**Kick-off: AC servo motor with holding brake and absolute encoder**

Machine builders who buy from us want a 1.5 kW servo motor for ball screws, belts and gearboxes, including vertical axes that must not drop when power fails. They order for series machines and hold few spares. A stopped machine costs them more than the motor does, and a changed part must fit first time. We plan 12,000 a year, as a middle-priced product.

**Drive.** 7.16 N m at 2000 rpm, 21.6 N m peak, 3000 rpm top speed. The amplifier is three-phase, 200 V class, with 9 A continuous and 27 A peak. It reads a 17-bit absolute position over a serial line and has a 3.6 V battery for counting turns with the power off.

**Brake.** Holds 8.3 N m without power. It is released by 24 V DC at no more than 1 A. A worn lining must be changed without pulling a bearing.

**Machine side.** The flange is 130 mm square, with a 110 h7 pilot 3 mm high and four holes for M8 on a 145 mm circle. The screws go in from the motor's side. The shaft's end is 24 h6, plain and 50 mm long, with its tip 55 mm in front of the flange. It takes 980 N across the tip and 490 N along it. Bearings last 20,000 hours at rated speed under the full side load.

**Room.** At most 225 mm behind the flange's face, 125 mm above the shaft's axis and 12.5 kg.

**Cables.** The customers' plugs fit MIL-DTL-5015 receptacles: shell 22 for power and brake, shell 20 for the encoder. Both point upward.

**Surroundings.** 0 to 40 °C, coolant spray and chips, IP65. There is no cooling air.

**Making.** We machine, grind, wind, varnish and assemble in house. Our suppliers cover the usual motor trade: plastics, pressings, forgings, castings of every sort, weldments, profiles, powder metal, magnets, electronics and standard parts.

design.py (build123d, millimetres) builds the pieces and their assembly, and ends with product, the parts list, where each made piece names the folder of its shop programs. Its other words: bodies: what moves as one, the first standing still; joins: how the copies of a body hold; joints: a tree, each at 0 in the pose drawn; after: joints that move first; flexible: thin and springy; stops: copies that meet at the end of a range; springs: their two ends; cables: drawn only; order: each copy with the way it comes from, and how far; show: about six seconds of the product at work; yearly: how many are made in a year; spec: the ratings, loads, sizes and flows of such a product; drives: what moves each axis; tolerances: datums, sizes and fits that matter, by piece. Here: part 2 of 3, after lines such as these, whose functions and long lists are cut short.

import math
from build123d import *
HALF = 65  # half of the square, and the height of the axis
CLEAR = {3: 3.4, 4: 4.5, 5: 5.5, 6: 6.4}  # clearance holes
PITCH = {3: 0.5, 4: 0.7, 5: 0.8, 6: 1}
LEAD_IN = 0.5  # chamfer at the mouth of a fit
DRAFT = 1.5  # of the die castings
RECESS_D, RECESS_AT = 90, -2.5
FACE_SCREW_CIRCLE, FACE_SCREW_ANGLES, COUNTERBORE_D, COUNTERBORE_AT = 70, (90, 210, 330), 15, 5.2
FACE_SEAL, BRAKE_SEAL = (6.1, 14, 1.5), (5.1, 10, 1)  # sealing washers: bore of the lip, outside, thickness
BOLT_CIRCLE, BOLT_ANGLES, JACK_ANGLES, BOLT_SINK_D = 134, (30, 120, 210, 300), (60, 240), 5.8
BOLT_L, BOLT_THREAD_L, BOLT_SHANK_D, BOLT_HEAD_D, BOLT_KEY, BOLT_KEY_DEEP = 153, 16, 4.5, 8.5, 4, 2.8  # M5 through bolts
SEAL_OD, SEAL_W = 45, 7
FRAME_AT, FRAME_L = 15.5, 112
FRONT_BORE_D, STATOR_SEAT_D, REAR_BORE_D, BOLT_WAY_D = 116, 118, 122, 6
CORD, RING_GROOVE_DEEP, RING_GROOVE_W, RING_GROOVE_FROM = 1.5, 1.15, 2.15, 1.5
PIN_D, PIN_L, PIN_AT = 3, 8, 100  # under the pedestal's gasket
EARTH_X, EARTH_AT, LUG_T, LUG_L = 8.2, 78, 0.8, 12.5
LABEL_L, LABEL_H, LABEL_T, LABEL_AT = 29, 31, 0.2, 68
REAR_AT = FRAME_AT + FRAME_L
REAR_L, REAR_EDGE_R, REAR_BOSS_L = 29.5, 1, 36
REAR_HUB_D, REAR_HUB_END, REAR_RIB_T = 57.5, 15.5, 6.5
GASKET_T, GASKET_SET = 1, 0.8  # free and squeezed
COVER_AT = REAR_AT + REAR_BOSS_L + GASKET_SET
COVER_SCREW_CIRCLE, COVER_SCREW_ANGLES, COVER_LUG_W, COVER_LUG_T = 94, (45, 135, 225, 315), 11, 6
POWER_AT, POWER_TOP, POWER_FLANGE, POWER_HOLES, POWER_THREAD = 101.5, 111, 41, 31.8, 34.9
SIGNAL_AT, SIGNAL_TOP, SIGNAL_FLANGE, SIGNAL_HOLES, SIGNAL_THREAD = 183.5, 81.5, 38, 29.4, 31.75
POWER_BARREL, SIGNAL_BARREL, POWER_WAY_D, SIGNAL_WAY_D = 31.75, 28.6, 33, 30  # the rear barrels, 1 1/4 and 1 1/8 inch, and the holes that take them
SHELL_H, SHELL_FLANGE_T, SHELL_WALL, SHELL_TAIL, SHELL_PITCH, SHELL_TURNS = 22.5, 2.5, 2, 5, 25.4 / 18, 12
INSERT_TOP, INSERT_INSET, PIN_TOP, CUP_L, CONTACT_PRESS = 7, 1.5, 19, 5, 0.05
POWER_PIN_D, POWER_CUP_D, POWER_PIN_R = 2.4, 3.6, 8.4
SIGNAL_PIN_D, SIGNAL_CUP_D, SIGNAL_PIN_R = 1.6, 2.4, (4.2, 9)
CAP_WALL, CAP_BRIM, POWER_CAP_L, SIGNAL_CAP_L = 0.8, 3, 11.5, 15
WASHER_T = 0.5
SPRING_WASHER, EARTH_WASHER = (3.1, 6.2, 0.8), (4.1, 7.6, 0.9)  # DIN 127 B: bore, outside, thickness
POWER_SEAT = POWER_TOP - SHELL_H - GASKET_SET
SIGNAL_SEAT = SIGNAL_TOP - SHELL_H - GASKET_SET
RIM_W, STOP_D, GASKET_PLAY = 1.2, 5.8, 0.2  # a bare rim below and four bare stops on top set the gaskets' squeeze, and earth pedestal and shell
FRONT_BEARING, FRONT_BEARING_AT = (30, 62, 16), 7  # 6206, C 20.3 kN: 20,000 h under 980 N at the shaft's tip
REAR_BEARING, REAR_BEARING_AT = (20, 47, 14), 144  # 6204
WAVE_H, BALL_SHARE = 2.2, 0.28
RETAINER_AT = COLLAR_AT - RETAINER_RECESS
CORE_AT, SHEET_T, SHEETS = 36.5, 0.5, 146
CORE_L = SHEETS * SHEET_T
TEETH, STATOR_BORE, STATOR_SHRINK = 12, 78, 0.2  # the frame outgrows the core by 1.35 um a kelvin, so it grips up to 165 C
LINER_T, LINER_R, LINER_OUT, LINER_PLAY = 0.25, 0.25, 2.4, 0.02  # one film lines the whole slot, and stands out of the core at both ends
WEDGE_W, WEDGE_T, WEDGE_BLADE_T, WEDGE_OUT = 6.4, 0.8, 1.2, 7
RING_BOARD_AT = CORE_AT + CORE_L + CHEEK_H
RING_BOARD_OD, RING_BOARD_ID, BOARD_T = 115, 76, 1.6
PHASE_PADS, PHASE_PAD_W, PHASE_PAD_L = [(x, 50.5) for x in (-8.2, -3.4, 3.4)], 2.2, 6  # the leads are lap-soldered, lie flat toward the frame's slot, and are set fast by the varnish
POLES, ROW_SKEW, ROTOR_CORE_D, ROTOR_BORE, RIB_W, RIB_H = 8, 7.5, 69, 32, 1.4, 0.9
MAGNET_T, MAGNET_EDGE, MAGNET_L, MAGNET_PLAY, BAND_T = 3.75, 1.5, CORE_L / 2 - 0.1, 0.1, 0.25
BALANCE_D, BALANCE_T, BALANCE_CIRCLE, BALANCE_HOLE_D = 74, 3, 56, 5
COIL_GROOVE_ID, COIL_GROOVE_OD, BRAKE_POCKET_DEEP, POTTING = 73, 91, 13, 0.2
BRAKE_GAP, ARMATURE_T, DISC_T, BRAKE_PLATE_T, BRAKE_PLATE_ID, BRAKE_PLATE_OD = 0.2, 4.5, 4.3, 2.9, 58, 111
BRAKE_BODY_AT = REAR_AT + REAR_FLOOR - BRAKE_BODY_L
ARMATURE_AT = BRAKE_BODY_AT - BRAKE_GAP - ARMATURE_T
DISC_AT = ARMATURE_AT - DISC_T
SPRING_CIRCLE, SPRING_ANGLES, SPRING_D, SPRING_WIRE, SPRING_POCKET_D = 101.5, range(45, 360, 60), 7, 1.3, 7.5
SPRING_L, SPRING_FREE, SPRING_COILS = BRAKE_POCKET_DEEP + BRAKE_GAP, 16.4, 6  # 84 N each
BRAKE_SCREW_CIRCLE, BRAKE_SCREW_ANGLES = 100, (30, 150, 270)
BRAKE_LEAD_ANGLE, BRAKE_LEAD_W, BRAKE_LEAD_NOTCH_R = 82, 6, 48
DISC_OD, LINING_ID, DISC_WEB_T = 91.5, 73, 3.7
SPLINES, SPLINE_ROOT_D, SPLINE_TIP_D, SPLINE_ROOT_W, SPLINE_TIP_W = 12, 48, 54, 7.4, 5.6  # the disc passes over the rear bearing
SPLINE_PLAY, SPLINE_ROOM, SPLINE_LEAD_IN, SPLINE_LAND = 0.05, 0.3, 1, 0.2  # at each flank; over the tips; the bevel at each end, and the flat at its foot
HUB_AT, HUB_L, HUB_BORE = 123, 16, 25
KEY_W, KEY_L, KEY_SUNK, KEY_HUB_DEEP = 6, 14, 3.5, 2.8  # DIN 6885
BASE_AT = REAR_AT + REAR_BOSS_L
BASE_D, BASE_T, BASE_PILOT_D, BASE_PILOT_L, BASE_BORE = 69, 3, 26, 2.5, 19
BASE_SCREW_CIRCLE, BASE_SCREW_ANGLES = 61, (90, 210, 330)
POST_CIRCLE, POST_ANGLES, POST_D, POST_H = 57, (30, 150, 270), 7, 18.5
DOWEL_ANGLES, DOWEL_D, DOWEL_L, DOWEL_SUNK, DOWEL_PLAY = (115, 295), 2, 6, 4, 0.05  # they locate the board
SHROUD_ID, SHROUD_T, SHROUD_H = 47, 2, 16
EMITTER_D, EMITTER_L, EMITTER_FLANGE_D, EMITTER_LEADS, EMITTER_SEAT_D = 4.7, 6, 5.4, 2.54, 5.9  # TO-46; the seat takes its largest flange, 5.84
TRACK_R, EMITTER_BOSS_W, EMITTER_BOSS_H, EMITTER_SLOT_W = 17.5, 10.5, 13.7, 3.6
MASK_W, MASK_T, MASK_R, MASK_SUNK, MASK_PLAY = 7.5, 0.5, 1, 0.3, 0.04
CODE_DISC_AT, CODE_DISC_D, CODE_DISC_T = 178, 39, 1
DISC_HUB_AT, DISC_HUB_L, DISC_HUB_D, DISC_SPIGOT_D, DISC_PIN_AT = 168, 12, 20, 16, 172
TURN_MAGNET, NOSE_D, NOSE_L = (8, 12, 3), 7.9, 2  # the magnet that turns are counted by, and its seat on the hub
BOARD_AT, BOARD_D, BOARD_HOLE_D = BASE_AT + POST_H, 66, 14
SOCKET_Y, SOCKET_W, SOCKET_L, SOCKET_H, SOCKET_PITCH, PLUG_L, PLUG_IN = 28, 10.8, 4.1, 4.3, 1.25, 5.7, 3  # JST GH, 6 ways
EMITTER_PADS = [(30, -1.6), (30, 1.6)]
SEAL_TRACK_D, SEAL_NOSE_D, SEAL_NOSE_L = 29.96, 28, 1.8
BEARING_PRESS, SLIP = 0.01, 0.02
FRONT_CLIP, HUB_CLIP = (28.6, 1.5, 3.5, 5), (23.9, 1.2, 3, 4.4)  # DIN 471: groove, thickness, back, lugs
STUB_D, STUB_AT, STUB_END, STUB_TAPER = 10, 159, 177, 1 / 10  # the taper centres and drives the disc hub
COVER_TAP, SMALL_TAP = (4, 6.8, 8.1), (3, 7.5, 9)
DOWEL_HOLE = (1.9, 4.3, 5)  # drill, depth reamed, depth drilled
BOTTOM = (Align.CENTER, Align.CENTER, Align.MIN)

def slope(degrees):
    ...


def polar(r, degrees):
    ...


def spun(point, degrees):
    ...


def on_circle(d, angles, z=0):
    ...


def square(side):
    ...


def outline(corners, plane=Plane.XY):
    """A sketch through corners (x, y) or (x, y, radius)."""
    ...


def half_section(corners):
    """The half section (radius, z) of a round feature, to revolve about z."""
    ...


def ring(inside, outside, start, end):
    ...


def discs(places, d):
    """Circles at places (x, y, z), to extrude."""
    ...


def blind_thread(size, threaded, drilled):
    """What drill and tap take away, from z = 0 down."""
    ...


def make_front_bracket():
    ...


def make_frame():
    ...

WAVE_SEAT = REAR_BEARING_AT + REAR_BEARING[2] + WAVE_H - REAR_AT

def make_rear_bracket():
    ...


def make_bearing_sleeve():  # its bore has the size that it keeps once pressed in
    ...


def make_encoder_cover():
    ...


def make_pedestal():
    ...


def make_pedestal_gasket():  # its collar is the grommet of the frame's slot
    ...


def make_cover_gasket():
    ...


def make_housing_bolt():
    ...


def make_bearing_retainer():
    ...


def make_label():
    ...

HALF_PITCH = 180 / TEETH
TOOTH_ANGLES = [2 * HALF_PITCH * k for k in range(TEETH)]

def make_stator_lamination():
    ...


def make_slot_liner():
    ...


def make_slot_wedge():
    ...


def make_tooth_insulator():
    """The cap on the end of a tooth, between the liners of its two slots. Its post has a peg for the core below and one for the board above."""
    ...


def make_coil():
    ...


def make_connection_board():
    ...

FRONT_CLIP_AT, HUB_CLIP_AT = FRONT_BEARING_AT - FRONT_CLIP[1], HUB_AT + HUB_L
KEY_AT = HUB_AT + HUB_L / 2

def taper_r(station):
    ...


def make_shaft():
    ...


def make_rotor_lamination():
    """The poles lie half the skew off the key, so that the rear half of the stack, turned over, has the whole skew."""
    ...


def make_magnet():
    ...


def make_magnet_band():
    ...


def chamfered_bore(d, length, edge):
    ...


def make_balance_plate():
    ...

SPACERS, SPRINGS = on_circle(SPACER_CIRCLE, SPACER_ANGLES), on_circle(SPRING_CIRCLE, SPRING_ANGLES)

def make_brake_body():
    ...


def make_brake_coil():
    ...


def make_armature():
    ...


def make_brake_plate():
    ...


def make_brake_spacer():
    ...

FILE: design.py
def make_brake_spring():
    with BuildPart() as spring:
        revolve(ring(SPRING_D - 2 * SPRING_WIRE, SPRING_D, 0, SPRING_L), Axis.Z)
    return spring.part


def spline_outline(play=0, room=0, z=0):
    """The hub's teeth, grown by play at each flank and by room outward."""
    root, tip, lean = SPLINE_ROOT_D / 2 + room, SPLINE_TIP_D / 2 + room, (SPLINE_ROOT_W - SPLINE_TIP_W) / (SPLINE_TIP_D - SPLINE_ROOT_D)
    foot, top = (w / 2 + play - lean * room for w in (SPLINE_ROOT_W, SPLINE_TIP_W))
    tooth = [(root, -foot), (tip, -top), (tip, top), (root, foot)]
    return outline([(*spun(c, 360 / SPLINES * k), 0.6) for k in range(SPLINES) for c in tooth], Plane.XY.offset(z))


def make_friction_disc():
    sunk, mouth = (DISC_T - DISC_WEB_T) / 2, (SPLINE_PLAY + LEAD_IN, SPLINE_ROOM + LEAD_IN)
    with BuildPart() as disc:
        revolve(half_section([(0, sunk), (LINING_ID / 2 - sunk, sunk), (LINING_ID / 2, 0), (DISC_OD / 2 - sunk, 0), (DISC_OD / 2, DISC_T / 2), (DISC_OD / 2 - sunk, DISC_T),
                         (LINING_ID / 2, DISC_T), (LINING_ID / 2 - sunk, DISC_T - sunk), (0, DISC_T - sunk)]), Axis.Z)
        loft([spline_outline(*mouth, sunk), *[spline_outline(SPLINE_PLAY, SPLINE_ROOM, z) for z in (sunk + LEAD_IN, DISC_T - sunk - LEAD_IN)], spline_outline(*mouth, DISC_T - sunk)],
             ruled=True, mode=Mode.SUBTRACT)
    return disc.part


HUB_BORE_CORNERS = chamfered_bore(HUB_BORE, HUB_L, 0.3)


def hub_keyway():
    with BuildSketch() as sketch:
        Rectangle(KEY_W + SLIP, HUB_BORE / 2 + KEY_HUB_DEEP, align=(Align.CENTER, Align.MIN))
    return sketch.sketch


def hub_blank():
    with BuildPart() as blank:
        extrude(spline_outline(z=SPLINE_LEAD_IN), HUB_L - 2 * SPLINE_LEAD_IN)
        for foot, end in ((SPLINE_LEAD_IN, 0), (HUB_L - SPLINE_LEAD_IN, HUB_L)):
            loft([spline_outline(-inset, -inset, z) for inset, z in ((SPLINE_LAND, foot), (SPLINE_LEAD_IN, end))], ruled=True)
    return blank.part


def make_brake_hub():
    with BuildPart() as hub:
        add(hub_blank())
        revolve(half_section([(0, 0), *HUB_BORE_CORNERS, (0, HUB_L)]), Axis.Z, mode=Mode.SUBTRACT)
        extrude(hub_keyway(), HUB_L, mode=Mode.SUBTRACT)
    return hub.part


# ---------------------------------------------------------------- encoder

POSTS, DOWELS = on_circle(POST_CIRCLE, POST_ANGLES), on_circle(POST_CIRCLE, DOWEL_ANGLES)
POST_TOPS = [(x, y, POST_H) for x, y, _ in POSTS + DOWELS]
MASK_FLOOR = EMITTER_BOSS_H - MASK_SUNK
EMITTER_FLOOR = MASK_FLOOR - EMITTER_L - 0.5


def dowel_hole():
    """What drill and reamer take away, from z = 0 down."""
    drill, reamed, drilled = DOWEL_HOLE
    with BuildPart() as hole:
        revolve(half_section([(0, 0), (DOWEL_D / 2 + 0.3, 0), (DOWEL_D / 2, -0.3), (DOWEL_D / 2, -reamed), (drill / 2, -reamed), (drill / 2, -drilled), (0, -drilled - drill / 2 * slope(31))]), Axis.Z)
    return hole.part


def mask_outline(play=0, place=(0, 0, 0)):
    with BuildSketch(Plane.XY.offset(place[2])) as sketch:
        with Locations(place[:2]):
            RectangleRounded(MASK_W + play, MASK_W + play, MASK_R)
    return sketch.sketch


def emitter_way():
    """The slot through boss and shroud for the emitter's tab and leads."""
    with BuildPart() as way:
        with BuildSketch(Plane.XY.offset(BASE_T)):
            with Locations((TRACK_R - EMITTER_SLOT_W / 2, 0)):
                RectangleRounded(SHROUD_ID / 4, EMITTER_SLOT_W, 1, align=(Align.MIN, Align.CENTER))
        extrude(amount=SHROUD_H, taper=-DRAFT)
    return way.part


def make_encoder_base():
    lean = (SHROUD_H - BASE_T) * slope(DRAFT)
    pilot = (BASE_PILOT_D - SLIP) / 2
    with BuildPart() as base:
        revolve(half_section([(BASE_BORE / 2, -BASE_PILOT_L), (pilot - LEAD_IN, -BASE_PILOT_L), (pilot, LEAD_IN - BASE_PILOT_L), (pilot, 0), (BASE_D / 2, 0),
                         (BASE_D / 2 - BASE_T * slope(2 * DRAFT), BASE_T), (SHROUD_ID / 2 + SHROUD_T + lean, BASE_T, 0.8), (SHROUD_ID / 2 + SHROUD_T, SHROUD_H), (SHROUD_ID / 2, SHROUD_H),
                         (SHROUD_ID / 2 - 2 * lean, BASE_T, 0.8), (BASE_BORE / 2 + (BASE_T + BASE_PILOT_L) * slope(2 * DRAFT), BASE_T)]), Axis.Z)
        extrude(discs(POST_TOPS, POST_D), BASE_T - POST_H, taper=-DRAFT)
        with BuildSketch(Plane.XY.offset(EMITTER_BOSS_H)):
            with Locations((TRACK_R - EMITTER_BOSS_W / 2, 0)):
                RectangleRounded(SHROUD_ID / 2 + 1 - TRACK_R + EMITTER_BOSS_W / 2, EMITTER_BOSS_W, 1, align=(Align.MIN, Align.CENTER))
        extrude(amount=BASE_T - EMITTER_BOSS_H, taper=-DRAFT)
        add(emitter_way(), mode=Mode.SUBTRACT)
        extrude(discs([(TRACK_R, 0, EMITTER_FLOOR)], EMITTER_SEAT_D), EMITTER_BOSS_H, mode=Mode.SUBTRACT)
        extrude(mask_outline(MASK_PLAY, (TRACK_R, 0, MASK_FLOOR)), MASK_SUNK, mode=Mode.SUBTRACT)
        extrude(discs(on_circle(BASE_SCREW_CIRCLE, BASE_SCREW_ANGLES), CLEAR[3]), BASE_T, mode=Mode.SUBTRACT)
        with Locations(*POST_TOPS[:len(POSTS)]):
            add(blind_thread(*SMALL_TAP), mode=Mode.SUBTRACT)
        with Locations(*POST_TOPS[len(POSTS):]):
            add(dowel_hole(), mode=Mode.SUBTRACT)
    return base.part


DISC_SEAT, HUB_EDGE = CODE_DISC_AT - DISC_HUB_AT, 0.3
DISC_HUB_BORE_L = STUB_END - DISC_HUB_AT + 0.5  # with room to draw up
DISC_HUB_BORE = [(STUB_D / 2 + HUB_EDGE, 0), (taper_r(DISC_HUB_AT + HUB_EDGE), HUB_EDGE), (taper_r(DISC_HUB_AT + DISC_HUB_BORE_L), DISC_HUB_BORE_L)]
DISC_HUB_NOSE = [(NOSE_D / 2 - HUB_EDGE, DISC_HUB_L + NOSE_L), (NOSE_D / 2, DISC_HUB_L + NOSE_L - HUB_EDGE), (NOSE_D / 2, DISC_HUB_L), (DISC_SPIGOT_D / 2 - HUB_EDGE, DISC_HUB_L),
                 (DISC_SPIGOT_D / 2, DISC_HUB_L - HUB_EDGE), (DISC_SPIGOT_D / 2, DISC_SEAT), (DISC_HUB_D / 2, DISC_SEAT)]


def make_disc_hub():
    r = DISC_HUB_D / 2
    with BuildPart() as hub:
        revolve(half_section([*DISC_HUB_BORE, (CLEAR[4] / 2, DISC_HUB_BORE_L), (CLEAR[4] / 2, DISC_HUB_L + NOSE_L), *DISC_HUB_NOSE, (r, HUB_EDGE), (r - HUB_EDGE, 0)]), Axis.Z)
        with BuildSketch(Plane.XZ):
            with Locations((0, DISC_PIN_AT - DISC_HUB_AT)):
                Circle(DOWEL_D / 2)
        extrude(amount=-r, mode=Mode.SUBTRACT)
    return hub.part


def make_code_disc():
    with BuildPart() as disc:
        revolve(ring(DISC_SPIGOT_D + 0.2, CODE_DISC_D, 0, CODE_DISC_T), Axis.Z)  # with play: its tracks are centred on the hub's taper before the glue sets
    return disc.part


def make_turn_magnet():
    bore, outside, length = TURN_MAGNET
    with BuildPart() as magnet:
        revolve(half_section([(bore / 2, 0, 0.2), (outside / 2, 0, 0.2), (outside / 2, length, 0.2), (bore / 2, length, 0.2)]), Axis.Z)
    return magnet.part


def make_mask():
    with BuildPart() as mask:
        extrude(mask_outline(), MASK_T)
    return mask.part


EMITTER_PINS = on_circle(EMITTER_LEADS, (225, 45))


def make_emitter():
    r, flange = EMITTER_D / 2, EMITTER_FLANGE_D / 2
    with BuildPart() as emitter:
        revolve(half_section([(0, 0), (flange, 0), (flange, 0.6), (r, 0.6), (r, EMITTER_L - 1.2), (r - 0.4, EMITTER_L - 1.2), (r - 0.4, EMITTER_L, 1.1), (0, EMITTER_L)]), Axis.Z)
        with Locations((flange, 0, 0)):  # the index tab
            Box(2, 1, 0.3, align=BOTTOM)
        extrude(discs(EMITTER_PINS, 0.45), -1.5)
    return emitter.part


DOWEL_SLOT_L = DOWEL_D + 1


def make_encoder_board():
    with BuildPart() as board:
        revolve(ring(BOARD_HOLE_D, BOARD_D, 0, BOARD_T), Axis.Z)
        extrude(discs(POSTS, 3.2), BOARD_T, mode=Mode.SUBTRACT)
        with BuildSketch():  # a slot for one dowel, a round hole for the one nearer to the detector
            with Locations(DOWELS[0]):
                SlotOverall(DOWEL_SLOT_L, DOWEL_D + DOWEL_PLAY, rotation=DOWEL_ANGLES[0])
            with Locations(DOWELS[1]):
                Circle((DOWEL_D + DOWEL_PLAY) / 2)
        extrude(amount=BOARD_T, mode=Mode.SUBTRACT)
    return board.part


PLUG_W, PLUG_H, SOCKET_WALL = SOCKET_W - 2, SOCKET_H - 1.4, 0.7


def plug_outline(play=0):
    """The plug's section, with the corner cut off that keys it."""
    w, h = PLUG_W / 2 + play, PLUG_H + play
    return outline([(-w, -play), (w - 0.8, -play), (w, 0.8 - play), (w, h), (-w, h)], Plane.XZ.shift_origin((0, 0, SOCKET_WALL)))


def make_board_socket():
    with BuildPart() as socket:
        Box(SOCKET_W, SOCKET_L, SOCKET_H, align=(Align.CENTER, Align.MAX, Align.MIN))
        extrude(plug_outline(-CONTACT_PRESS / 2), PLUG_IN, dir=(0, -1, 0), mode=Mode.SUBTRACT)
    return socket.part


def make_board_plug():
    with BuildPart() as plug:
        extrude(plug_outline(), PLUG_L, dir=(0, 1, 0))
    return plug.part


# ---------------------------------------------------------------- receptacles

POWER_PINS = [(0, 0)] + [polar(POWER_PIN_R, 90 + 360 / 7 * k) for k in range(7)]
SIGNAL_PINS = [polar(SIGNAL_PIN_R[1], 90 + 30 * k) for k in range(12)] + [polar(SIGNAL_PIN_R[0], 90 + 72 * k) for k in range(5)]


def make_receptacle(flange, holes, thread, barrel):
    """The shell; z = 0 is the underside of the flange."""
    r, root = thread / 2, thread / 2 - SHELL_PITCH / 2
    tooth = [(root, 0), (r, 0.35), (r, 0.65)]  # the coupling thread's turns are rings
    crests = [(x, SHELL_H - (turn - z) * SHELL_PITCH) for turn in range(SHELL_TURNS, 0, -1) for x, z in tooth]
    with BuildPart() as receptacle:
        with BuildSketch():
            RectangleRounded(flange, flange, 3.5)
            Circle(barrel / 2 - INSERT_INSET, mode=Mode.SUBTRACT)
            with Locations(*square(holes)):
                Circle(3.2 / 2, mode=Mode.SUBTRACT)
        extrude(amount=SHELL_FLANGE_T)
        revolve(half_section([(barrel / 2 - INSERT_INSET, -SHELL_TAIL), (barrel / 2, -SHELL_TAIL), (barrel / 2, 0), (root, 0), *crests,
                         (root, SHELL_H), (r - SHELL_WALL, SHELL_H), (r - SHELL_WALL, INSERT_TOP), (barrel / 2 - INSERT_INSET, INSERT_TOP)]), Axis.Z)
        with Locations((0, SHELL_WALL - r, INSERT_TOP)):  # the key
            Box(2.4, 2.4, SHELL_H - INSERT_TOP - 1, align=BOTTOM)
    return receptacle.part


def make_insert(barrel, pins, cup):
    with BuildPart() as insert:
        with BuildSketch(Plane.XY.offset(-SHELL_TAIL)):
            Circle(barrel / 2 - INSERT_INSET - SLIP)
            with Locations(*pins):
                Circle(cup / 2 - CONTACT_PRESS, mode=Mode.SUBTRACT)
        extrude(amount=SHELL_TAIL + INSERT_TOP)
    return insert.part


def make_contact(pin, cup):
    end = -SHELL_TAIL - CUP_L
    with BuildPart() as contact:
        revolve(half_section([(0, end + CUP_L - 1), (cup / 2 - 0.4, end + CUP_L - 1), (cup / 2 - 0.4, end), (cup / 2, end), (cup / 2, INSERT_TOP), (pin / 2, INSERT_TOP),
                         (pin / 2, PIN_TOP, 0.45 * pin), (0, PIN_TOP)]), Axis.Z)
    return contact.part


def make_receptacle_gasket(flange, holes, way, hole_d):
    with BuildPart() as gasket:
        with BuildSketch():
            RectangleRounded(flange, flange, 3.5)
            Circle(way / 2, mode=Mode.SUBTRACT)
            with Locations(*square(holes)):
                Circle(hole_d / 2, mode=Mode.SUBTRACT)
        extrude(amount=GASKET_T)
    return gasket.part


def make_power_gasket():
    return make_receptacle_gasket(POWER_FLANGE, POWER_HOLES, POWER_WAY_D, STOP_D + 2 * GASKET_PLAY)


def make_cap(thread, length):
    """z = 0 lies on the shell's rim."""
    r = thread / 2
    with BuildPart() as cap:
        revolve(half_section([(0, 0), (r, 0), (r, CAP_WALL - length), (r + CAP_WALL, CAP_WALL - length), (r + CAP_WALL, 0, 0.8), (r + CAP_BRIM, 0), (r + CAP_BRIM, CAP_WALL, 0.5), (0, CAP_WALL)]), Axis.Z)
    return cap.part


# ---------------------------------------------------------------- standard parts

def make_cap_screw(d, length):
    head, key = {4: (7, 3), 5: (8.5, 4), 6: (10, 5)}[d]
    with BuildPart() as screw:
        revolve(half_section([(0, -length), (0.4 * d, -length), (d / 2, 0.1 * d - length), (d / 2, 0), (head / 2, 0), (head / 2, 0.9 * d), (head / 2 - 0.1 * d, d), (0, d)]), Axis.Z)
        with BuildSketch(Plane.XY.offset(d)):
            RegularPolygon(key / 2, 6, major_radius=False)
        extrude(amount=-0.55 * d, mode=Mode.SUBTRACT)
    return screw.part


def make_button_screw(length, d=4, head=7.6, high=2.2, key=2.5):
    with BuildPart() as screw:
        revolve(half_section([(0, -length), (0.4 * d, -length), (d / 2, 0.1 * d - length), (d / 2, 0), (head / 2, 0), (head / 2, 0.35), (0.35 * head, high, 2), (0, high)]), Axis.Z)
        with BuildSketch(Plane.XY.offset(high)):
            RegularPolygon(key / 2, 6, major_radius=False)
        extrude(amount=-1.3, mode=Mode.SUBTRACT)
    return screw.part


def make_pan_screw(d, length):
    head, high = {3: (5.6, 2.4), 4: (8, 3.1)}[d]
    with BuildPart() as screw:
        revolve(half_section([(0, -length), (0.4 * d, -length), (d / 2, 0.1 * d - length), (d / 2, 0), (head / 2, 0), (head / 2, high, 0.55 * high), (0, high)]), Axis.Z)
        with BuildSketch(Plane.XY.offset(high)):
            Rectangle(d, 0.22 * d)
            Rectangle(0.22 * d, d)
        extrude(amount=-0.6 * high, mode=Mode.SUBTRACT)
    return screw.part


def make_washer(inside, outside, thick):
    with BuildPart() as washer:
        revolve(ring(inside, outside, 0, thick), Axis.Z)
    return washer.part


def make_spring_washer(inside, outside, thick):
    with BuildPart() as washer:
        revolve(ring(inside, outside, 0, thick), Axis.Z)
        with Locations(Location((outside / 2, 0, thick / 2), (30, 0, 0))):
            Box(outside, 0.25, 4 * thick, mode=Mode.SUBTRACT)
    return washer.part


def make_inner_ring(bore, outside, width):
    land, edge = bore / 2 + 0.16 * (outside - bore), 0.6
    with BuildPart() as inner:
        revolve(half_section([(bore / 2, 0, edge), (land, 0), (land, width), (bore / 2, width, edge)]), Axis.Z)
        with Locations((0, 0, width / 2)):
            Torus((bore + outside) / 4, BALL_SHARE * (outside - bore) / 2 + 0.02, mode=Mode.SUBTRACT)
    return inner.part


def make_outer_ring(bore, outside, width):  # with its seals, and its balls as one ring
    land, lip, edge, sunk = outside / 2 - 0.14 * (outside - bore), bore / 2 + 0.16 * (outside - bore) + 0.05, 0.6, 0.4
    with BuildPart() as outer:
        revolve(half_section([(lip, sunk), (land, sunk), (land, 0), (outside / 2, 0, edge), (outside / 2, width, edge), (land, width), (land, width - sunk), (lip, width - sunk)]), Axis.Z)
        with Locations((0, 0, width / 2)):
            Torus((bore + outside) / 4, BALL_SHARE * (outside - bore) / 2)
    return outer.part


def make_oil_seal():
    """z = 0 is the air side, with its ring groove and dust lip."""
    r, h, w = SEAL_TRACK_D / 2, (SEAL_OD - SEAL_TRACK_D) / 2, SEAL_W
    case = [(0.64, 0), (0.94, 0), (1, 0.1), (1, 0.9), (0.94, 1), (0.78, 1), (0.74, 0.95), (0.74, 0.36)]
    lips = [(0.36, 0.36), (0.3, 0.5), (0.4, 0.6), (0.4, 0.88), (0.23, 0.95), (0, 0.72), (0.18, 0.28), (0, 0.1), (0, 0.04), (0.26, 0.04), (0.34, 0.16), (0.56, 0.16)]
    with BuildPart() as seal:
        revolve(half_section([(r + a * h, b * w) for a, b in case + lips]), Axis.Z)
    return seal.part


def make_o_ring(bore):  # stretched into its groove
    with BuildPart() as o_ring:
        Torus(bore / 2 - RING_GROOVE_DEEP + CORD / 2, CORD / 2)
    return o_ring.part


def make_circlip(groove, thick, back, lug, gap=4.2, wide=4, hole=2):
    inner, across = groove / 2, (gap + wide) / 2
    with BuildPart() as clip:
        with BuildSketch():
            with Locations((0, 0.2 * back)):
                Circle(inner + 0.8 * back)
            with Locations((-across, -0.6 * inner), (across, -0.6 * inner)):
                Rectangle(wide, inner + lug, align=(Align.CENTER, Align.MAX))
            Circle(inner + lug, mode=Mode.INTERSECT)
            Circle(inner, mode=Mode.SUBTRACT)
            Rectangle(gap, inner + 2 * lug, align=(Align.CENTER, Align.MAX), mode=Mode.SUBTRACT)
            down = math.sqrt((inner + lug - hole) ** 2 - across**2)
            with Locations((-across, -down), (across, -down)):
                Circle(hole / 2, mode=Mode.SUBTRACT)
        extrude(amount=thick)
    return clip.part


def make_wave_washer(inside=39.2, outside=46.6, thick=0.6):
    wave = (WAVE_H - thick) / 2
    edges = [Edge.make_spline([(*polar(d / 2, a), wave + polar(wave, 3 * a)[0]) for a in range(0, 360, 10)], periodic=True) for d in (inside, outside)]
    with BuildPart() as washer:
        extrude(Face.make_surface_from_curves(*edges), amount=thick, dir=(0, 0, 1))
    return washer.part


def make_key():
    with BuildPart() as key:
        with BuildSketch():
            SlotOverall(KEY_L, KEY_W)
        extrude(amount=KEY_W)
        chamfer(key.edges().group_by(Axis.Z)[0] + key.edges().group_by(Axis.Z)[-1], 0.3)
    return key.part


def make_dowel(edge=0.2):
    r = DOWEL_D / 2
    with BuildPart() as dowel:
        revolve(half_section([(0, 0), (r - edge, 0), (r, edge), (r, DOWEL_L - edge), (r - edge, DOWEL_L), (0, DOWEL_L)]), Axis.Z)
    return dowel.part


def make_spring_pin(wall=0.6):
    with BuildPart() as pin:
        revolve(half_section([(PIN_D / 2 - wall, 0), (PIN_D / 2 - wall / 2, 0), (PIN_D / 2, -wall), (PIN_D / 2, wall - PIN_L), (PIN_D / 2 - wall / 2, -PIN_L), (PIN_D / 2 - wall, -PIN_L)]), Axis.Z)
        with Locations((0, -PIN_D / 2, -PIN_L / 2)):
            Box(0.4, PIN_D, PIN_L, mode=Mode.SUBTRACT)
    return pin.part


LUG_TUBE = 4.1


def make_earth_lug(palm=8.5, barrel=4.8, bore=2.3):
    with BuildPart() as lug:
        with BuildSketch():
            Circle(palm / 2)
            Rectangle(LUG_L - barrel + 1, LUG_TUBE - 1, align=(Align.MIN, Align.CENTER))
            Circle(4.3 / 2, mode=Mode.SUBTRACT)
        extrude(amount=LUG_T)
        with BuildSketch(Plane.YZ.offset(LUG_L)):
            with Locations((0, LUG_TUBE / 2 + 0.1)):
                Circle(LUG_TUBE / 2)
                Circle(bore / 2, mode=Mode.SUBTRACT)
        extrude(amount=-barrel)
    return lug.part


# ---------------------------------------------------------------- assembly

def at(station, angle=0, xy=(0, 0)):
    """A place on the motor's axis, or beside it: z toward the rear, turned about it by angle."""
    return Plane((0, 0, HALF), x_dir=(-1, 0, 0), z_dir=(0, 1, 0)).location * Location((xy[0], xy[1], station), (0, 0, angle))


def above(station, height, xy=(0, 0)):
    """An upright place over the axis."""
    return Location((xy[0], station + xy[1], HALF + height))


def spot(x, y, station):
    return list(at(station, xy=(x, y)).position)


def outward(angle):
    return list(Vector(spot(*polar(1, angle), 0)) - Vector(spot(0, 0, 0)))


FORWARD, TURNED_OVER = Rot(180, 0, 0), Pos(0, 0, SHEET_T) * Rot(0, 180, 0)
MAGNET_PLACES = [(CORE_AT + row * (CORE_L - MAGNET_L), 360 / POLES * k + (row - 0.5) * ROW_SKEW) for row in (0, 1) for k in range(POLES)]
POWER_BASE, SIGNAL_BASE = POWER_TOP - SHELL_H, SIGNAL_TOP - SHELL_H
RECEPTACLE_SCREWS = [above(station, base + SHELL_FLANGE_T, p) for station, base, holes in ((POWER_AT, POWER_BASE, POWER_HOLES), (SIGNAL_AT, SIGNAL_BASE, SIGNAL_HOLES)) for p in square(holes)]

if __name__ == "__main__":
    stator_sheet, rotor_sheet, insulator, coil, magnet = make_stator_lamination(), make_rotor_lamination(), make_tooth_insulator(), make_coil(), make_magnet()
    liner, wedge, balance_plate, spacer, spring, dowel = make_slot_liner(), make_slot_wedge(), make_balance_plate(), make_brake_spacer(), make_brake_spring(), make_dowel()
    power_contact, signal_contact = make_contact(POWER_PIN_D, POWER_CUP_D), make_contact(SIGNAL_PIN_D, SIGNAL_CUP_D)
    face_screw, housing_bolt, brake_screw, cover_screw, plate_screw = make_cap_screw(6, 25), make_housing_bolt(), make_cap_screw(5, 12), make_cap_screw(4, 12), make_button_screw(20)
    long_screw, short_screw, encoder_screw = make_pan_screw(3, 32), make_pan_screw(3, 10), make_pan_screw(3, 8)
    sealing_washer, brake_seal, washer, spring_washer = make_washer(*FACE_SEAL), make_washer(*BRAKE_SEAL), make_washer(3.2, 7, WASHER_T), make_spring_washer(*SPRING_WASHER)
    face_screws, brake_screws, under_head = on_circle(FACE_SCREW_CIRCLE, FACE_SCREW_ANGLES), on_circle(BRAKE_SCREW_CIRCLE, BRAKE_SCREW_ANGLES), Pos(0, 0, WASHER_T + SPRING_WASHER[2])
    squeeze, groove_middle = (GASKET_T - GASKET_SET) / 2, RING_GROOVE_FROM + RING_GROOVE_W / 2
    assembly = Compound(children=[
        at(0) * make_front_bracket(),  # Front bracket-1
        at(FRAME_AT) * make_frame(),  # Frame-1
        at(REAR_AT) * make_rear_bracket(),  # Rear bracket-1
        at(COVER_AT) * make_encoder_cover(),  # Encoder cover-1
        at(BASE_AT - squeeze) * make_cover_gasket(),  # Cover gasket-1
        at(FRAME_AT + groove_middle) * make_o_ring(FRONT_BORE_D),  # Front O-ring-1
        at(REAR_AT - groove_middle) * make_o_ring(REAR_BORE_D),  # Rear O-ring-1
        *[at(REAR_AT + REAR_L, xy=p) * housing_bolt for p in on_circle(BOLT_CIRCLE, BOLT_ANGLES)],  # Housing bolt
        *[at(COVER_AT + COVER_LUG_T, xy=p) * cover_screw for p in on_circle(COVER_SCREW_CIRCLE, COVER_SCREW_ANGLES)],  # Cover screw
        Plane((-HALF, LABEL_AT, HALF), x_dir=(0, -1, 0), z_dir=(-1, 0, 0)).location * make_label(),  # Rating label-1
        at(RECESS_AT) * make_oil_seal(),  # Oil seal-1
        at(FRONT_BEARING_AT) * make_outer_ring(*FRONT_BEARING),  # Front bearing outer ring-1
        at(FRONT_BEARING_AT) * make_inner_ring(*FRONT_BEARING),  # Front bearing inner ring-1
        at(RETAINER_AT) * make_bearing_retainer(),  # Bearing retainer-1
        *[at(COUNTERBORE_AT - FACE_SEAL[2], xy=p) * sealing_washer for p in face_screws],  # Sealing washer
        *[at(COUNTERBORE_AT - FACE_SEAL[2], xy=p) * FORWARD * face_screw for p in face_screws],  # Face screw
        at(REAR_AT + REAR_HUB_END) * make_bearing_sleeve(),  # Bearing sleeve-1
        at(REAR_BEARING_AT) * make_outer_ring(*REAR_BEARING),  # Rear bearing outer ring-1
        at(REAR_BEARING_AT) * make_inner_ring(*REAR_BEARING),  # Rear bearing inner ring-1
        at(REAR_AT + WAVE_SEAT - WAVE_H) * make_wave_washer(),  # Wave washer-1
        *[at(CORE_AT + k * SHEET_T) * stator_sheet for k in range(SHEETS)],  # Stator lamination
        *[place * insulator for a in TOOTH_ANGLES for place in (at(CORE_AT, a) * FORWARD, at(CORE_AT + CORE_L, a))],  # Tooth insulator
        *[at(CORE_AT - LINER_OUT, a + HALF_PITCH) * liner for a in TOOTH_ANGLES],  # Slot liner
        *[at(CORE_AT - WEDGE_OUT, a + HALF_PITCH) * wedge for a in TOOTH_ANGLES],  # Slot wedge
        *[at(CORE_AT, a) * coil for a in TOOTH_ANGLES],  # Stator coil
        at(RING_BOARD_AT) * make_connection_board(),  # Connection board-1
        above(PIN_AT, HALF) * make_spring_pin(),  # Stator pin-1
        at(0) * make_shaft(),  # Shaft-1

        at(FRONT_CLIP_AT) * make_circlip(*FRONT_CLIP),  # Bearing circlip-1
        *[at(CORE_AT + k * SHEET_T) * rotor_sheet for k in range(SHEETS // 2)],  # Rotor lamination
        *[at(CORE_AT + k * SHEET_T) * TURNED_OVER * rotor_sheet for k in range(SHEETS // 2, SHEETS)],  # Rotor lamination
        *[at(*place) * magnet for place in MAGNET_PLACES],  # Rotor magnet
        at(CORE_AT) * make_magnet_band(),  # Magnet band-1
        *[at(station) * balance_plate for station in (CORE_AT - BALANCE_T, CORE_AT + CORE_L)],  # Balance plate
        above(KEY_AT, HUB_BORE / 2 - KEY_SUNK) * Rot(0, 0, 90) * make_key(),  # Hub key-1
        at(HUB_AT) * make_brake_hub(),  # Brake hub-1
        at(HUB_CLIP_AT) * make_circlip(*HUB_CLIP),  # Hub circlip-1
        at(DISC_AT) * make_friction_disc(),  # Friction disc-1
        at(BRAKE_BODY_AT) * make_brake_body(),  # Brake body-1
        at(BRAKE_BODY_AT) * make_brake_coil(),  # Brake coil-1
        *[at(BRAKE_BODY_AT - BRAKE_GAP, xy=p) * spring for p in SPRINGS],  # Brake spring
        at(ARMATURE_AT) * make_armature(),  # Brake armature-1
        *[at(DISC_AT, xy=p) * spacer for p in SPACERS],  # Brake spacer
        at(DISC_AT - BRAKE_PLATE_T) * make_brake_plate(),  # Brake plate-1
        *[at(DISC_AT - BRAKE_PLATE_T, xy=p) * FORWARD * plate_screw for p in SPACERS],  # Brake plate screw
        *[at(REAR_AT + REAR_L, xy=p) * brake_seal for p in brake_screws],  # Brake screw seal
        *[at(REAR_AT + REAR_L + BRAKE_SEAL[2], xy=p) * brake_screw for p in brake_screws],  # Brake screw
        at(BASE_AT) * make_encoder_base(),  # Encoder base-1
        at(BASE_AT + EMITTER_FLOOR, xy=(TRACK_R, 0)) * make_emitter(),  # Encoder emitter-1
        at(BASE_AT + MASK_FLOOR, xy=(TRACK_R, 0)) * make_mask(),  # Encoder mask-1
        *[at(BOARD_AT - DOWEL_SUNK, xy=p) * dowel for p in DOWELS],  # Board dowel
        at(DISC_HUB_AT) * make_disc_hub(),  # Disc hub-1
        above(DISC_PIN_AT, DISC_HUB_D / 2 - DOWEL_L - 0.2) * dowel,  # Disc hub pin-1
        at(CODE_DISC_AT) * make_code_disc(),  # Encoder disc-1
        at(DISC_HUB_AT + DISC_HUB_L) * make_turn_magnet(),  # Turn magnet-1
        at(DISC_HUB_AT + DISC_HUB_L + NOSE_L) * make_cap_screw(4, 12),  # Disc hub screw-1
        at(BOARD_AT) * make_encoder_board(),  # Encoder board-1
        *[at(BASE_AT + BASE_T, xy=p) * encoder_screw for p in on_circle(BASE_SCREW_CIRCLE, BASE_SCREW_ANGLES)],  # Encoder screw
        *[at(BOARD_AT + BOARD_T, xy=p) * encoder_screw for p in POSTS],  # Encoder screw
        at(BOARD_AT + BOARD_T, xy=(0, SOCKET_Y)) * make_board_socket(),  # Board socket-1
        at(BOARD_AT + BOARD_T, xy=(0, SOCKET_Y - PLUG_IN)) * make_board_plug(),  # Board plug-1
        above(POWER_AT, HALF - squeeze) * make_pedestal_gasket(),  # Pedestal gasket-1
        above(POWER_AT, HALF) * make_pedestal(),  # Pedestal-1
        above(EARTH_AT, HALF, (-EARTH_X, 0)) * Rot(0, 0, 90) * make_earth_lug(),  # Earth lug-1
        above(EARTH_AT, HALF + LUG_T, (-EARTH_X, 0)) * make_spring_washer(*EARTH_WASHER),  # Earth washer-1
        above(EARTH_AT, HALF + LUG_T + EARTH_WASHER[2], (-EARTH_X, 0)) * make_pan_screw(4, 6),  # Earth screw-1
        above(POWER_AT, POWER_SEAT - squeeze) * make_power_gasket(),  # Power gasket-1
        above(POWER_AT, POWER_BASE) * make_receptacle(POWER_FLANGE, POWER_HOLES, POWER_THREAD, POWER_BARREL),  # Power receptacle-1
        above(POWER_AT, POWER_BASE) * make_insert(POWER_BARREL, POWER_PINS, POWER_CUP_D),  # Power insert-1
        *[above(POWER_AT, POWER_BASE, p) * power_contact for p in POWER_PINS],  # Power contact
        above(SIGNAL_AT, SIGNAL_SEAT - squeeze) * make_receptacle_gasket(SIGNAL_FLANGE, SIGNAL_HOLES, SIGNAL_WAY_D, CLEAR[3]),  # Signal gasket-1
        above(SIGNAL_AT, SIGNAL_BASE) * make_receptacle(SIGNAL_FLANGE, SIGNAL_HOLES, SIGNAL_THREAD, SIGNAL_BARREL),  # Signal receptacle-1
        above(SIGNAL_AT, SIGNAL_BASE) * make_insert(SIGNAL_BARREL, SIGNAL_PINS, SIGNAL_CUP_D),  # Signal insert-1
        *[above(SIGNAL_AT, SIGNAL_BASE, p) * signal_contact for p in SIGNAL_PINS],  # Signal contact
        *[place * washer for place in RECEPTACLE_SCREWS],  # Washer
        *[place * Pos(0, 0, WASHER_T) * spring_washer for place in RECEPTACLE_SCREWS],  # Spring washer
        *[place * under_head * long_screw for place in RECEPTACLE_SCREWS[:4]],  # Pedestal screw
        *[place * under_head * short_screw for place in RECEPTACLE_SCREWS[4:]],  # Receptacle screw
        above(POWER_AT, POWER_TOP) * make_cap(POWER_THREAD, POWER_CAP_L),  # Power cap-1
        above(SIGNAL_AT, SIGNAL_TOP) * make_cap(SIGNAL_THREAD, SIGNAL_CAP_L),  # Signal cap-1
    ])


# ---------------------------------------------------------------- product

def copies(name, count):
    return [f"{name}-{k}" for k in range(1, count + 1)]


def made(folder, material, finish):
    return {"folder": folder, "material": material, "finish": finish}


def bought(name, material, finish, grams, **more):
    return {"bought": name, "material": material, "finish": finish, "grams": grams, **more}


def put(names, way, travel, **more):
    return {"put": [names] if isinstance(names, str) else names, "from": way, "travel": travel, **more}


def wound(name):
    return {"put": [name], "in_place": "wound"}


def lead(d, colour, start, start_way, end, end_way, *between):
    return {"d": d, "finish": f"{colour} plastic", "through": [["frame", start, start_way], *[["frame", *p] for p in between], ["frame", end, end_way]]}


def cup(station, base, pin):
    return [pin[0], station + pin[1], HALF + base - SHELL_TAIL - CUP_L]


FRONT, REAR, UP, DOWN = [0, -1, 0], [0, 1, 0], [0, 0, 1], [0, 0, -1]
STATOR, ROTOR = copies("Stator lamination", SHEETS), copies("Rotor lamination", SHEETS)
INSULATORS, COILS, MAGNETS = copies("Tooth insulator", 2 * TEETH), copies("Stator coil", TEETH), copies("Rotor magnet", 2 * POLES)
LINERS, WEDGES = copies("Slot liner", TEETH), copies("Slot wedge", TEETH)
POWER_CONTACTS, SIGNAL_CONTACTS = copies("Power contact", len(POWER_PINS)), copies("Signal contact", len(SIGNAL_PINS))
WASHERS, SPRING_WASHERS, ENCODER_SCREWS = copies("Washer", 8), copies("Spring washer", 8), copies("Encoder screw", 6)
POWER_UNIT = "circular receptacle MS3102A22-23P, 8 pin contacts with solder cups, 500 V, 23 A"
SIGNAL_UNIT = "circular receptacle MS3102A20-29P, 17 pin contacts with solder cups, 250 V, 13 A"
PHASE_D, BRAKE_LEAD_D, SIGNAL_D = 2.2, 1.4, 0.9
BOARD_BACK, PLUG_AT = RING_BOARD_AT + BOARD_T, BOARD_AT + BOARD_T + SOCKET_WALL + PLUG_H / 2
BRAKE_LEAD_AT, GROMMET_AT = BRAKE_BODY_AT + BRAKE_POCKET_DEEP / 2, BOARD_BACK + PHASE_D / 2


def brake_lead(side, pin):
    """From the coil out through the magnet body's slot, forward through the notches, and up through the frame."""
    place = lambda r, station: spot(*spun((r, side * BRAKE_LEAD_D * 0.7), BRAKE_LEAD_ANGLE), station)
    way = BRAKE_LEAD_NOTCH_R + BRAKE_LEAD_W / 2
    x = place(way, 0)[0]
    return lead(BRAKE_LEAD_D, "blue", place(COIL_GROOVE_OD / 2 - POTTING, BRAKE_LEAD_AT), outward(BRAKE_LEAD_ANGLE), cup(POWER_AT, POWER_BASE, pin), UP,
                (place(way, BRAKE_BODY_AT), FRONT), (place(way, DISC_AT - 1), FRONT), ([x, GROMMET_AT, HALF + way + 5], UP), ([x, GROMMET_AT, 2 * HALF - 1], UP),
                ([x, GROMMET_AT - 6, 2 * HALF + 4], FRONT))


def signal_lead(k, colour, pin):
    """From the plug through a loop behind the board, which lets the cover be held aside while the plug goes in."""
    x, start, r = (k - 2.5) * SOCKET_PITCH, SOCKET_Y - PLUG_IN + PLUG_L, 3
    loop = [(start + r, 1, REAR), (start, 2, DOWN), (0, 2, DOWN), (-r, 3, REAR), (0, 4, UP), (start, 4, UP)]
    return lead(SIGNAL_D, colour, spot(x, start, PLUG_AT), UP, cup(SIGNAL_AT, SIGNAL_BASE, SIGNAL_PINS[pin]), UP, *[(spot(x, y, PLUG_AT + n * r), way) for y, n, way in loop])


product = {
    "name": "AC servo motor 1.5 kW with brake and encoder",
    "yearly": 12000,
    "pieces": {
        "Front bracket": {**made("front_bracket", "aluminium A356", "aluminium"), "inside": "#25272c paint",  # painted but for the flange's face and the fits
                          "threads": [{"male": False, "d": 5, "pitch": PITCH[5], "from": [x, y, FRAME_AT], "to": [x, y, 0]} for x, y, _ in on_circle(BOLT_CIRCLE, BOLT_ANGLES)]},
        "Frame": made("frame", "aluminium 6063-T6", "#25272c paint"),
        "Rear bracket": made("rear_bracket", "aluminium A380", "#25272c paint"),
        "Encoder cover": made("encoder_cover", "aluminium A380", "#25272c paint"),
        "Pedestal": made("pedestal", "aluminium A380", "#25272c paint"),
        "Pedestal gasket": made("pedestal_gasket", "rubber NBR", "black rubber"),
        "Cover gasket": made("cover_gasket", "rubber NBR", "black rubber"),
        "Power gasket": made("power_gasket", "rubber NBR", "black rubber"),
        "Housing bolt": {**made("housing_bolt", "bolt steel 23MnB4", "blackened steel"),
                         "threads": [{"male": True, "d": 5, "pitch": PITCH[5], "from": [0, 0, BOLT_THREAD_L - BOLT_L], "to": [0, 0, -BOLT_L]}]},
        "Bearing retainer": made("bearing_retainer", "sintered steel", "steel"),
        "Bearing sleeve": made("bearing_sleeve", "sintered steel", "steel"),
        "Stator lamination": made("stator_lamination", "electrical steel M400-50A", "steel"),
        "Slot liner": {**made("slot_liner", "PET", "white plastic"), "flexible": True},  # polyester film between two polyester fleeces, class F
        "Slot wedge": made("slot_wedge", "PBT-GF30 V0", "#e6dfc8 plastic"),
        "Tooth insulator": made("tooth_insulator", "PBT-GF30 V0", "#e6dfc8 plastic"),
        "Stator coil": {**made("stator_coil", "copper", "copper"), "flexible": True},  # enamelled wire: pliable as it is wound, stiff once varnished
        "Connection board": made("connection_board", "FR4", "green"),
        "Shaft": made("shaft", "steel C45", "bright steel"),
        "Rotor lamination": made("rotor_lamination", "electrical steel M400-50A", "steel"),
        "Balance plate": made("balance_plate", "stainless steel 304", "stainless steel"),
        "Brake body": made("brake_body", "sintered steel", "steel"),  # soft magnetic iron powder, MPIF FY-4500
        "Brake armature": made("armature", "mild steel S235", "steel"),
        "Brake plate": made("brake_plate", "mild steel S235", "steel"),
        "Brake spacer": made("brake_spacer", "sintered steel", "steel"),
        "Brake spring": made("brake_spring", "spring steel", "spring steel"),
        "Friction disc": made("friction_disc", "bakelite", "#5a4632 plastic"),  # a friction compound of phenolic resin, fibres and fillers
        "Brake hub": made("brake_hub", "sintered steel", "steel"),
        "Encoder base": made("encoder_base", "aluminium A380", "aluminium"),
        "Disc hub": made("disc_hub", "aluminium 6061-T6", "aluminium"),
        "Encoder board": made("encoder_board", "FR4", "green"),
        "Rotor magnet": bought("sintered NdFeB arc magnet N42SH, nickel-plated, 26 x 36.4 x 3.75", "neodymium", "nickel", 22),
        "Magnet band": bought("resin-impregnated glass banding tape, 0.25 thick", "glass fibre and resin", "clear", 8),
        "Brake coil": bought("potted brake coil 24 V DC 19 W, 30 ohm, for a holding brake of 8.3 N m", "copper, potted", "copper", 160),
        "Encoder disc": bought("optical encoder code disc, chrome on glass, 17 bit absolute, 39 x 16.2 x 1", "glass", "chrome", 2.5),
        "Turn magnet": bought("ring magnet 12 x 8 x 3, magnetised across, neodymium", "neodymium", "nickel", 1.4),
        "Encoder mask": bought("optical encoder reticle, chrome on glass, 7.5 x 7.5 x 0.5", "glass", "clear", 0.1),
        "Encoder emitter": bought("infrared LED 850 nm 20 mA, TO-46 can with lens", "steel", "gold", 0.3),
        "Board socket": bought("JST GH socket SM06B-GHS-TB, 6 ways, 1 A", "PA6", "#e6dfc8 plastic", 0.2),
        "Board plug": bought("JST GH plug GHR-06V-S, 6 ways, 1 A, keyed", "PA6", "white plastic", 0.1),
        "Power receptacle": bought(POWER_UNIT, "aluminium", "#25272c paint", 30),
        "Signal receptacle": bought(SIGNAL_UNIT, "aluminium", "#25272c paint", 26),
        "Power insert": bought(POWER_UNIT, "rubber CR", "black rubber", 7),
        "Signal insert": bought(SIGNAL_UNIT, "rubber CR", "black rubber", 6),
        "Power contact": bought(POWER_UNIT, "brass", "silver", 1.6),
        "Signal contact": bought(SIGNAL_UNIT, "brass", "gold", 0.7),
        "Signal gasket": bought("flange gasket for a shell 20 receptacle, 1 thick", "rubber NBR", "black rubber", 0.9),
        "Power cap": bought("protective cap for a 1 3/8-18 connector thread", "LDPE", "#e8343c plastic", 1.9, flexible=True),
        "Signal cap": bought("protective cap for a 1 1/4-18 connector thread", "LDPE", "#e8343c plastic", 1.9, flexible=True),
        "Rating label": bought("self-adhesive polyester rating label 29 x 31", "PET", "white plastic", 0.2),
        "Oil seal": bought("rotary shaft seal 30 x 45 x 7, type AS, nbr", "rubber", "black rubber", 14),
        "Front O-ring": {"bought": "ORING 112x1.5", "finish": "black rubber"},
        "Rear O-ring": {"bought": "ORING 118x1.5", "finish": "black rubber"},
        "Front bearing outer ring": bought("deep-groove ball bearing 6206-2RS, 30 x 62 x 16", "bearing steel", "steel", 135),
        "Front bearing inner ring": bought("deep-groove ball bearing 6206-2RS, 30 x 62 x 16", "bearing steel", "steel", 65),
        "Rear bearing outer ring": {"bought": "BEARING 6204"},
        "Rear bearing inner ring": {"bought": "BEARING 6204"},
        "Wave washer": bought("wave spring washer for bearing 6204, 46.6 x 39.2 x 0.6, 90 N", "spring steel", "bright steel", 2.3, flexible=True),
        "Bearing circlip": bought("shaft circlip DIN 471 30 x 1.5, groove 28.6 x 1.6", "spring steel", "blackened spring steel", 3.2, flexible=True),
        "Hub circlip": bought("shaft circlip DIN 471 25 x 1.2, groove 23.9 x 1.3", "spring steel", "blackened spring steel", 1.9, flexible=True),
        "Hub key": bought("parallel key DIN6885 A 6 x 6 x 14, steel C45", "steel C45", "bright steel", 3.6),
        "Stator pin": bought("slotted spring pin ISO 8752 3 x 8, heavy duty", "spring steel", "blackened steel", 0.3, flexible=True),
        "Board dowel": {"bought": "ISO2338 2x6"},
        "Disc hub pin": {"bought": "ISO2338 2x6"},
        "Earth lug": bought("bare crimp lug JIS C 2805 R2-4, 1 to 2.6 mm2, for M4", "copper, tinned", "tin", 0.75),
        "Sealing washer": bought("rubber-faced steel sealing washer M6, 6.1 x 14 x 1.5", "steel", "blackened steel", 1.2),
        "Brake screw seal": bought("self-centring bonded seal M5, 5.1 x 10 x 1, nitrile", "steel", "blackened steel", 0.4),
        "Earth washer": bought("spring lock washer M4, DIN 127 B, 4.1 x 7.6 x 0.9", "spring steel", "zinc steel", 0.2),
        "Washer": {"bought": "ISO7089 M3", "finish": "blackened steel"},
        "Spring washer": bought("spring lock washer M3, DIN 127 B, 3.1 x 6.2 x 0.8", "spring steel", "blackened steel", 0.1),
        "Face screw": {"bought": "ISO4762 M6x25, thread lock", "finish": "blackened steel"},
        "Brake screw": {"bought": "ISO4762 M5x12, thread lock", "finish": "blackened steel"},
        "Cover screw": {"bought": "ISO4762 M4x12, thread lock", "finish": "blackened steel"},
        "Disc hub screw": {"bought": "ISO4762 M4x12, thread lock"},
        "Brake plate screw": {"bought": "ISO7380 M4x20, thread lock"},
        "Earth screw": {"bought": "ISO7045 M4x6"},
        "Encoder screw": {"bought": "ISO7045 M3x8, thread lock"},
        "Pedestal screw": {"bought": "ISO7045 M3x32", "finish": "blackened steel"},
        "Receptacle screw": {"bought": "ISO7045 M3x10", "finish": "blackened steel"},
    },
    "bodies": {
        "frame": ["Front bracket-1"],
        "rotor": ["Shaft-1", *ROTOR, *MAGNETS, "Magnet band-1", *copies("Balance plate", 2), "Front bearing inner ring-1", "Rear bearing inner ring-1", "Bearing circlip-1",
                  "Hub key-1", "Brake hub-1", "Hub circlip-1", "Friction disc-1", "Disc hub-1", "Disc hub pin-1", "Encoder disc-1", "Turn magnet-1", "Disc hub screw-1"],  # the friction disc also floats on its spline
        "armature": ["Brake armature-1"],
    },
    "joins": [
        *[[a, b, "glue"] for stack in (STATOR, ROTOR) for a, b in zip(stack, stack[1:])],  # the strip comes with bonding varnish, and the sheets are stacked and baked under the die
        *[[sheet, "Frame-1", "press"] for sheet in STATOR],  # one stack, dropped into the frame at 180 C
        *[[sheet, "Shaft-1", "press"] for sheet in ROTOR],  # one stack, shrunk on at 200 C like the balance plates
        *[[name, STATOR[-(k % 2)], "glue"] for k, name in enumerate(INSULATORS)],  # the impregnating varnish
        *[[name, STATOR[0], "glue"] for name in LINERS], *[[a, b, "glue"] for a, b in zip(WEDGES, LINERS)],  # it holds each liner all along its slot
        *[[COILS[k // 2], name, "glue"] for k, name in enumerate(INSULATORS)],
        *[[name, "Connection board-1", "solder"] for name in COILS],
        *[[name, ROTOR[-(k // POLES)], "glue"] for k, name in enumerate(MAGNETS)],  # each is glued all along its half of the core
        *[[name, "Magnet band-1", "glue"] for name in MAGNETS],
        *[[name, "Shaft-1", "press"] for name in (*copies("Balance plate", 2), "Front bearing inner ring-1", "Rear bearing inner ring-1")],
        ["Bearing sleeve-1", "Rear bracket-1", "press"], ["Disc hub pin-1", "Disc hub-1", "press"], *[[name, "Encoder base-1", "press"] for name in copies("Board dowel", 2)],
        ["Stator pin-1", "Frame-1", "press"], ["Oil seal-1", "Front bracket-1", "press"], ["Rating label-1", "Frame-1", "glue"],
        ["Brake coil-1", "Brake body-1", "glue"], ["Encoder disc-1", "Disc hub-1", "glue"], ["Turn magnet-1", "Disc hub-1", "glue"],
        ["Encoder emitter-1", "Encoder base-1", "glue"], ["Encoder mask-1", "Encoder base-1", "glue"],
        ["Board socket-1", "Encoder board-1", "solder"], ["Board plug-1", "Board socket-1", "press"],  # the plug is pushed in until its latch catches
        ["Power cap-1", "Power receptacle-1", "press"], ["Signal cap-1", "Signal receptacle-1", "press"],
        # each receptacle is bought whole, with its insert bonded in and its contacts seated
        *[[name, "Power insert-1", "press"] for name in POWER_CONTACTS], ["Power insert-1", "Power receptacle-1", "glue"],
        *[[name, "Signal insert-1", "press"] for name in SIGNAL_CONTACTS], ["Signal insert-1", "Signal receptacle-1", "glue"],
    ],
    "joints": [
        {"name": "shaft", "type": "hinge", "on": "frame", "moves": "rotor", "at": spot(0, 0, 0), "axis": FRONT, "after": {"brake": BRAKE_GAP}},
        {"name": "brake", "type": "slide", "on": "frame", "moves": "armature", "at": spot(0, 0, ARMATURE_AT), "axis": REAR, "range": [0, BRAKE_GAP]},  # the coil opens it, the springs shut it
    ],
    "stops": [{"joint": "brake", "at": 0, "between": ["Brake armature-1", "Friction disc-1"]}, {"joint": "brake", "at": BRAKE_GAP, "between": ["Brake armature-1", "Brake body-1"]}],
    "springs": [{"copy": f"Brake spring-{k}", "from": ["frame", spot(x, y, BRAKE_BODY_AT + BRAKE_POCKET_DEEP)], "to": ["armature", spot(x, y, BRAKE_BODY_AT - BRAKE_GAP)]} for k, (x, y, _) in enumerate(SPRINGS, 1)],
    "drives": [{"joint": "shaft", "by": [STATOR[0], ROTOR[0]], "rated": 7.16, "peak": 21.6, "speed": 3000 * 6, "brake": True}],
    # Rails. All come from the amplifier's cabinet, which is left out; the breaker, the fuses and the motor's overload guard are there.
    #   Motor: three-phase from the servo amplifier, 200 V class, 9 A rated, 27 A peak; power pins A, B, C, 1.25 mm2 leads, connection board, twelve coils in star.
    #   Earth: power pin D, green lead, ring terminal on a screw of its own, on bare metal of the frame. The four pedestal screws draw shell, pedestal and frame together on bare metal.
    #   Brake: 24 V DC, 0.8 A, through the amplifier's brake relay and the machine's stop button, with its surge absorber there; power pins G, H, blue leads, brake coil.
    #   Encoder: 5 V, 0.1 A, and a 3.6 V battery; signal receptacle, six leads (5 V, return, battery, data pair, shield), keyed plug on the encoder board, which feeds the emitter.
    "cables": [
        *[lead(PHASE_D, colour, spot(x, y, GROMMET_AT), UP, cup(POWER_AT, POWER_BASE, POWER_PINS[pin]), UP, (spot(x, HALF - 1, GROMMET_AT), UP))
          for colour, (x, y), pin in zip(("red", "white", "black"), PHASE_PADS, (7, 1, 2))],
        lead(PHASE_D, "green", [-EARTH_X, EARTH_AT + LUG_L, 2 * HALF + LUG_TUBE / 2], REAR, cup(POWER_AT, POWER_BASE, POWER_PINS[3]), UP),
        brake_lead(1, POWER_PINS[0]), brake_lead(-1, POWER_PINS[4]),
        *[signal_lead(k, colour, pin) for k, (colour, pin) in enumerate(zip(("green", "white", "blue", "orange", "black", "red"), (10, 16, 0, 12, 13, 2)))],
        *[lead(SIGNAL_D, colour, spot(TRACK_R + pin[0], pin[1], BASE_AT + EMITTER_FLOOR - 1.5), [-1, 0, 0], spot(*pad, BOARD_AT), REAR, (spot(SHROUD_ID / 2 + SHROUD_T, pin[1], BASE_AT + EMITTER_FLOOR - 1.5), [-1, 0, 0]))
          for colour, pin, pad in zip(("red", "black"), EMITTER_PINS, EMITTER_PADS)],
    ],
    # the leads are soldered to each receptacle, with slack, before it is put on
    "order": [
        {"group": "rotor core", "steps": [{"put": ROTOR[:1]}, *[put(sheet, REAR, 5) for sheet in ROTOR[1:]]]},
        {"group": "rotor", "steps": [
            {"put": ["Shaft-1"]},
            put("Balance plate-1", REAR, 150), put("@rotor core", REAR, 150), put("Balance plate-2", REAR, 75),
            *[put(name, outward(angle), 10) for name, (_, angle) in zip(MAGNETS, MAGNET_PLACES)], wound("Magnet band-1"),
            put("Hub key-1", UP, 10), put("Brake hub-1", REAR, 60), put("Hub circlip-1", REAR, 45),
            put("Bearing retainer-1", FRONT, 90), put(["Front bearing inner ring-1", "Front bearing outer ring-1"], FRONT, 85), put("Bearing circlip-1", FRONT, 70),
            put(["Rear bearing inner ring-1", "Rear bearing outer ring-1"], REAR, 40)]},
        {"group": "stator", "steps": [
            {"put": STATOR[:1]}, *[put(sheet, REAR, 5) for sheet in STATOR[1:]],
            put(LINERS, REAR, 85), put(INSULATORS[::2], FRONT, 10), put(INSULATORS[1::2], REAR, 10), *[wound(name) for name in COILS], put(WEDGES, REAR, 95), put("Connection board-1", REAR, 10)]},
        {"group": "wound frame", "steps": [{"put": ["Frame-1"]}, put("@stator", REAR, 110), put("Stator pin-1", UP, 12)]},
        # the disc is centred on a mandrel while the plate is screwed down
        {"group": "brake", "steps": [
            {"put": ["Brake body-1"]}, put("Brake coil-1", FRONT, 20), put(copies("Brake spring", 6), FRONT, 20), put("Brake armature-1", FRONT, 10), put(copies("Brake spacer", 3), FRONT, 15),
            put("Friction disc-1", FRONT, 10), put("Brake plate-1", FRONT, 10), put(copies("Brake plate screw", 3), FRONT, 25)]},
        # the rear end goes on as one, with 24 V on the brake, so that the disc floats onto the hub's teeth
        {"group": "rear end", "steps": [
            {"put": ["Rear bracket-1"]}, put("Bearing sleeve-1", FRONT, 45), put("Rear O-ring-1", FRONT, 10), put("Wave washer-1", FRONT, 45), put("@brake", FRONT, 40),
            put(copies("Brake screw seal", 3), REAR, 10), put(copies("Brake screw", 3), REAR, 20)]},
        {"group": "cover", "steps": [
            {"put": ["Encoder cover-1"]}, put("Signal gasket-1", UP, 10), put(["Signal receptacle-1", "Signal insert-1", *SIGNAL_CONTACTS], UP, 20),
            put(WASHERS[4:], UP, 25), put(SPRING_WASHERS[4:], UP, 25), put(copies("Receptacle screw", 4), UP, 35)]},
        {"group": "disc", "steps": [{"put": ["Disc hub-1"]}, put("Disc hub pin-1", UP, 10), put("Encoder disc-1", REAR, 10), put("Turn magnet-1", REAR, 10)]},
        {"group": "board", "steps": [{"put": ["Encoder board-1"]}, put("Board socket-1", REAR, 10)]},
        {"put": ["Front bracket-1"]}, put("Front O-ring-1", REAR, 10), put("@rotor", REAR, 85),
        put(copies("Sealing washer", 3), FRONT, 15), put(copies("Face screw", 3), FRONT, 35), put("Oil seal-1", FRONT, 65),
        put("@wound frame", REAR, 170), put("@rear end", REAR, 60), put(copies("Housing bolt", 4), REAR, 160),
        put("Earth lug-1", UP, 10), put("Earth washer-1", UP, 10), put("Earth screw-1", UP, 12), put("Pedestal gasket-1", UP, 10), put("Pedestal-1", UP, 15),
        put("Power gasket-1", UP, 10), put(["Power receptacle-1", "Power insert-1", *POWER_CONTACTS], UP, 20),
        put(WASHERS[:4], UP, 25), put(SPRING_WASHERS[:4], UP, 25), put(copies("Pedestal screw", 4), UP, 60),
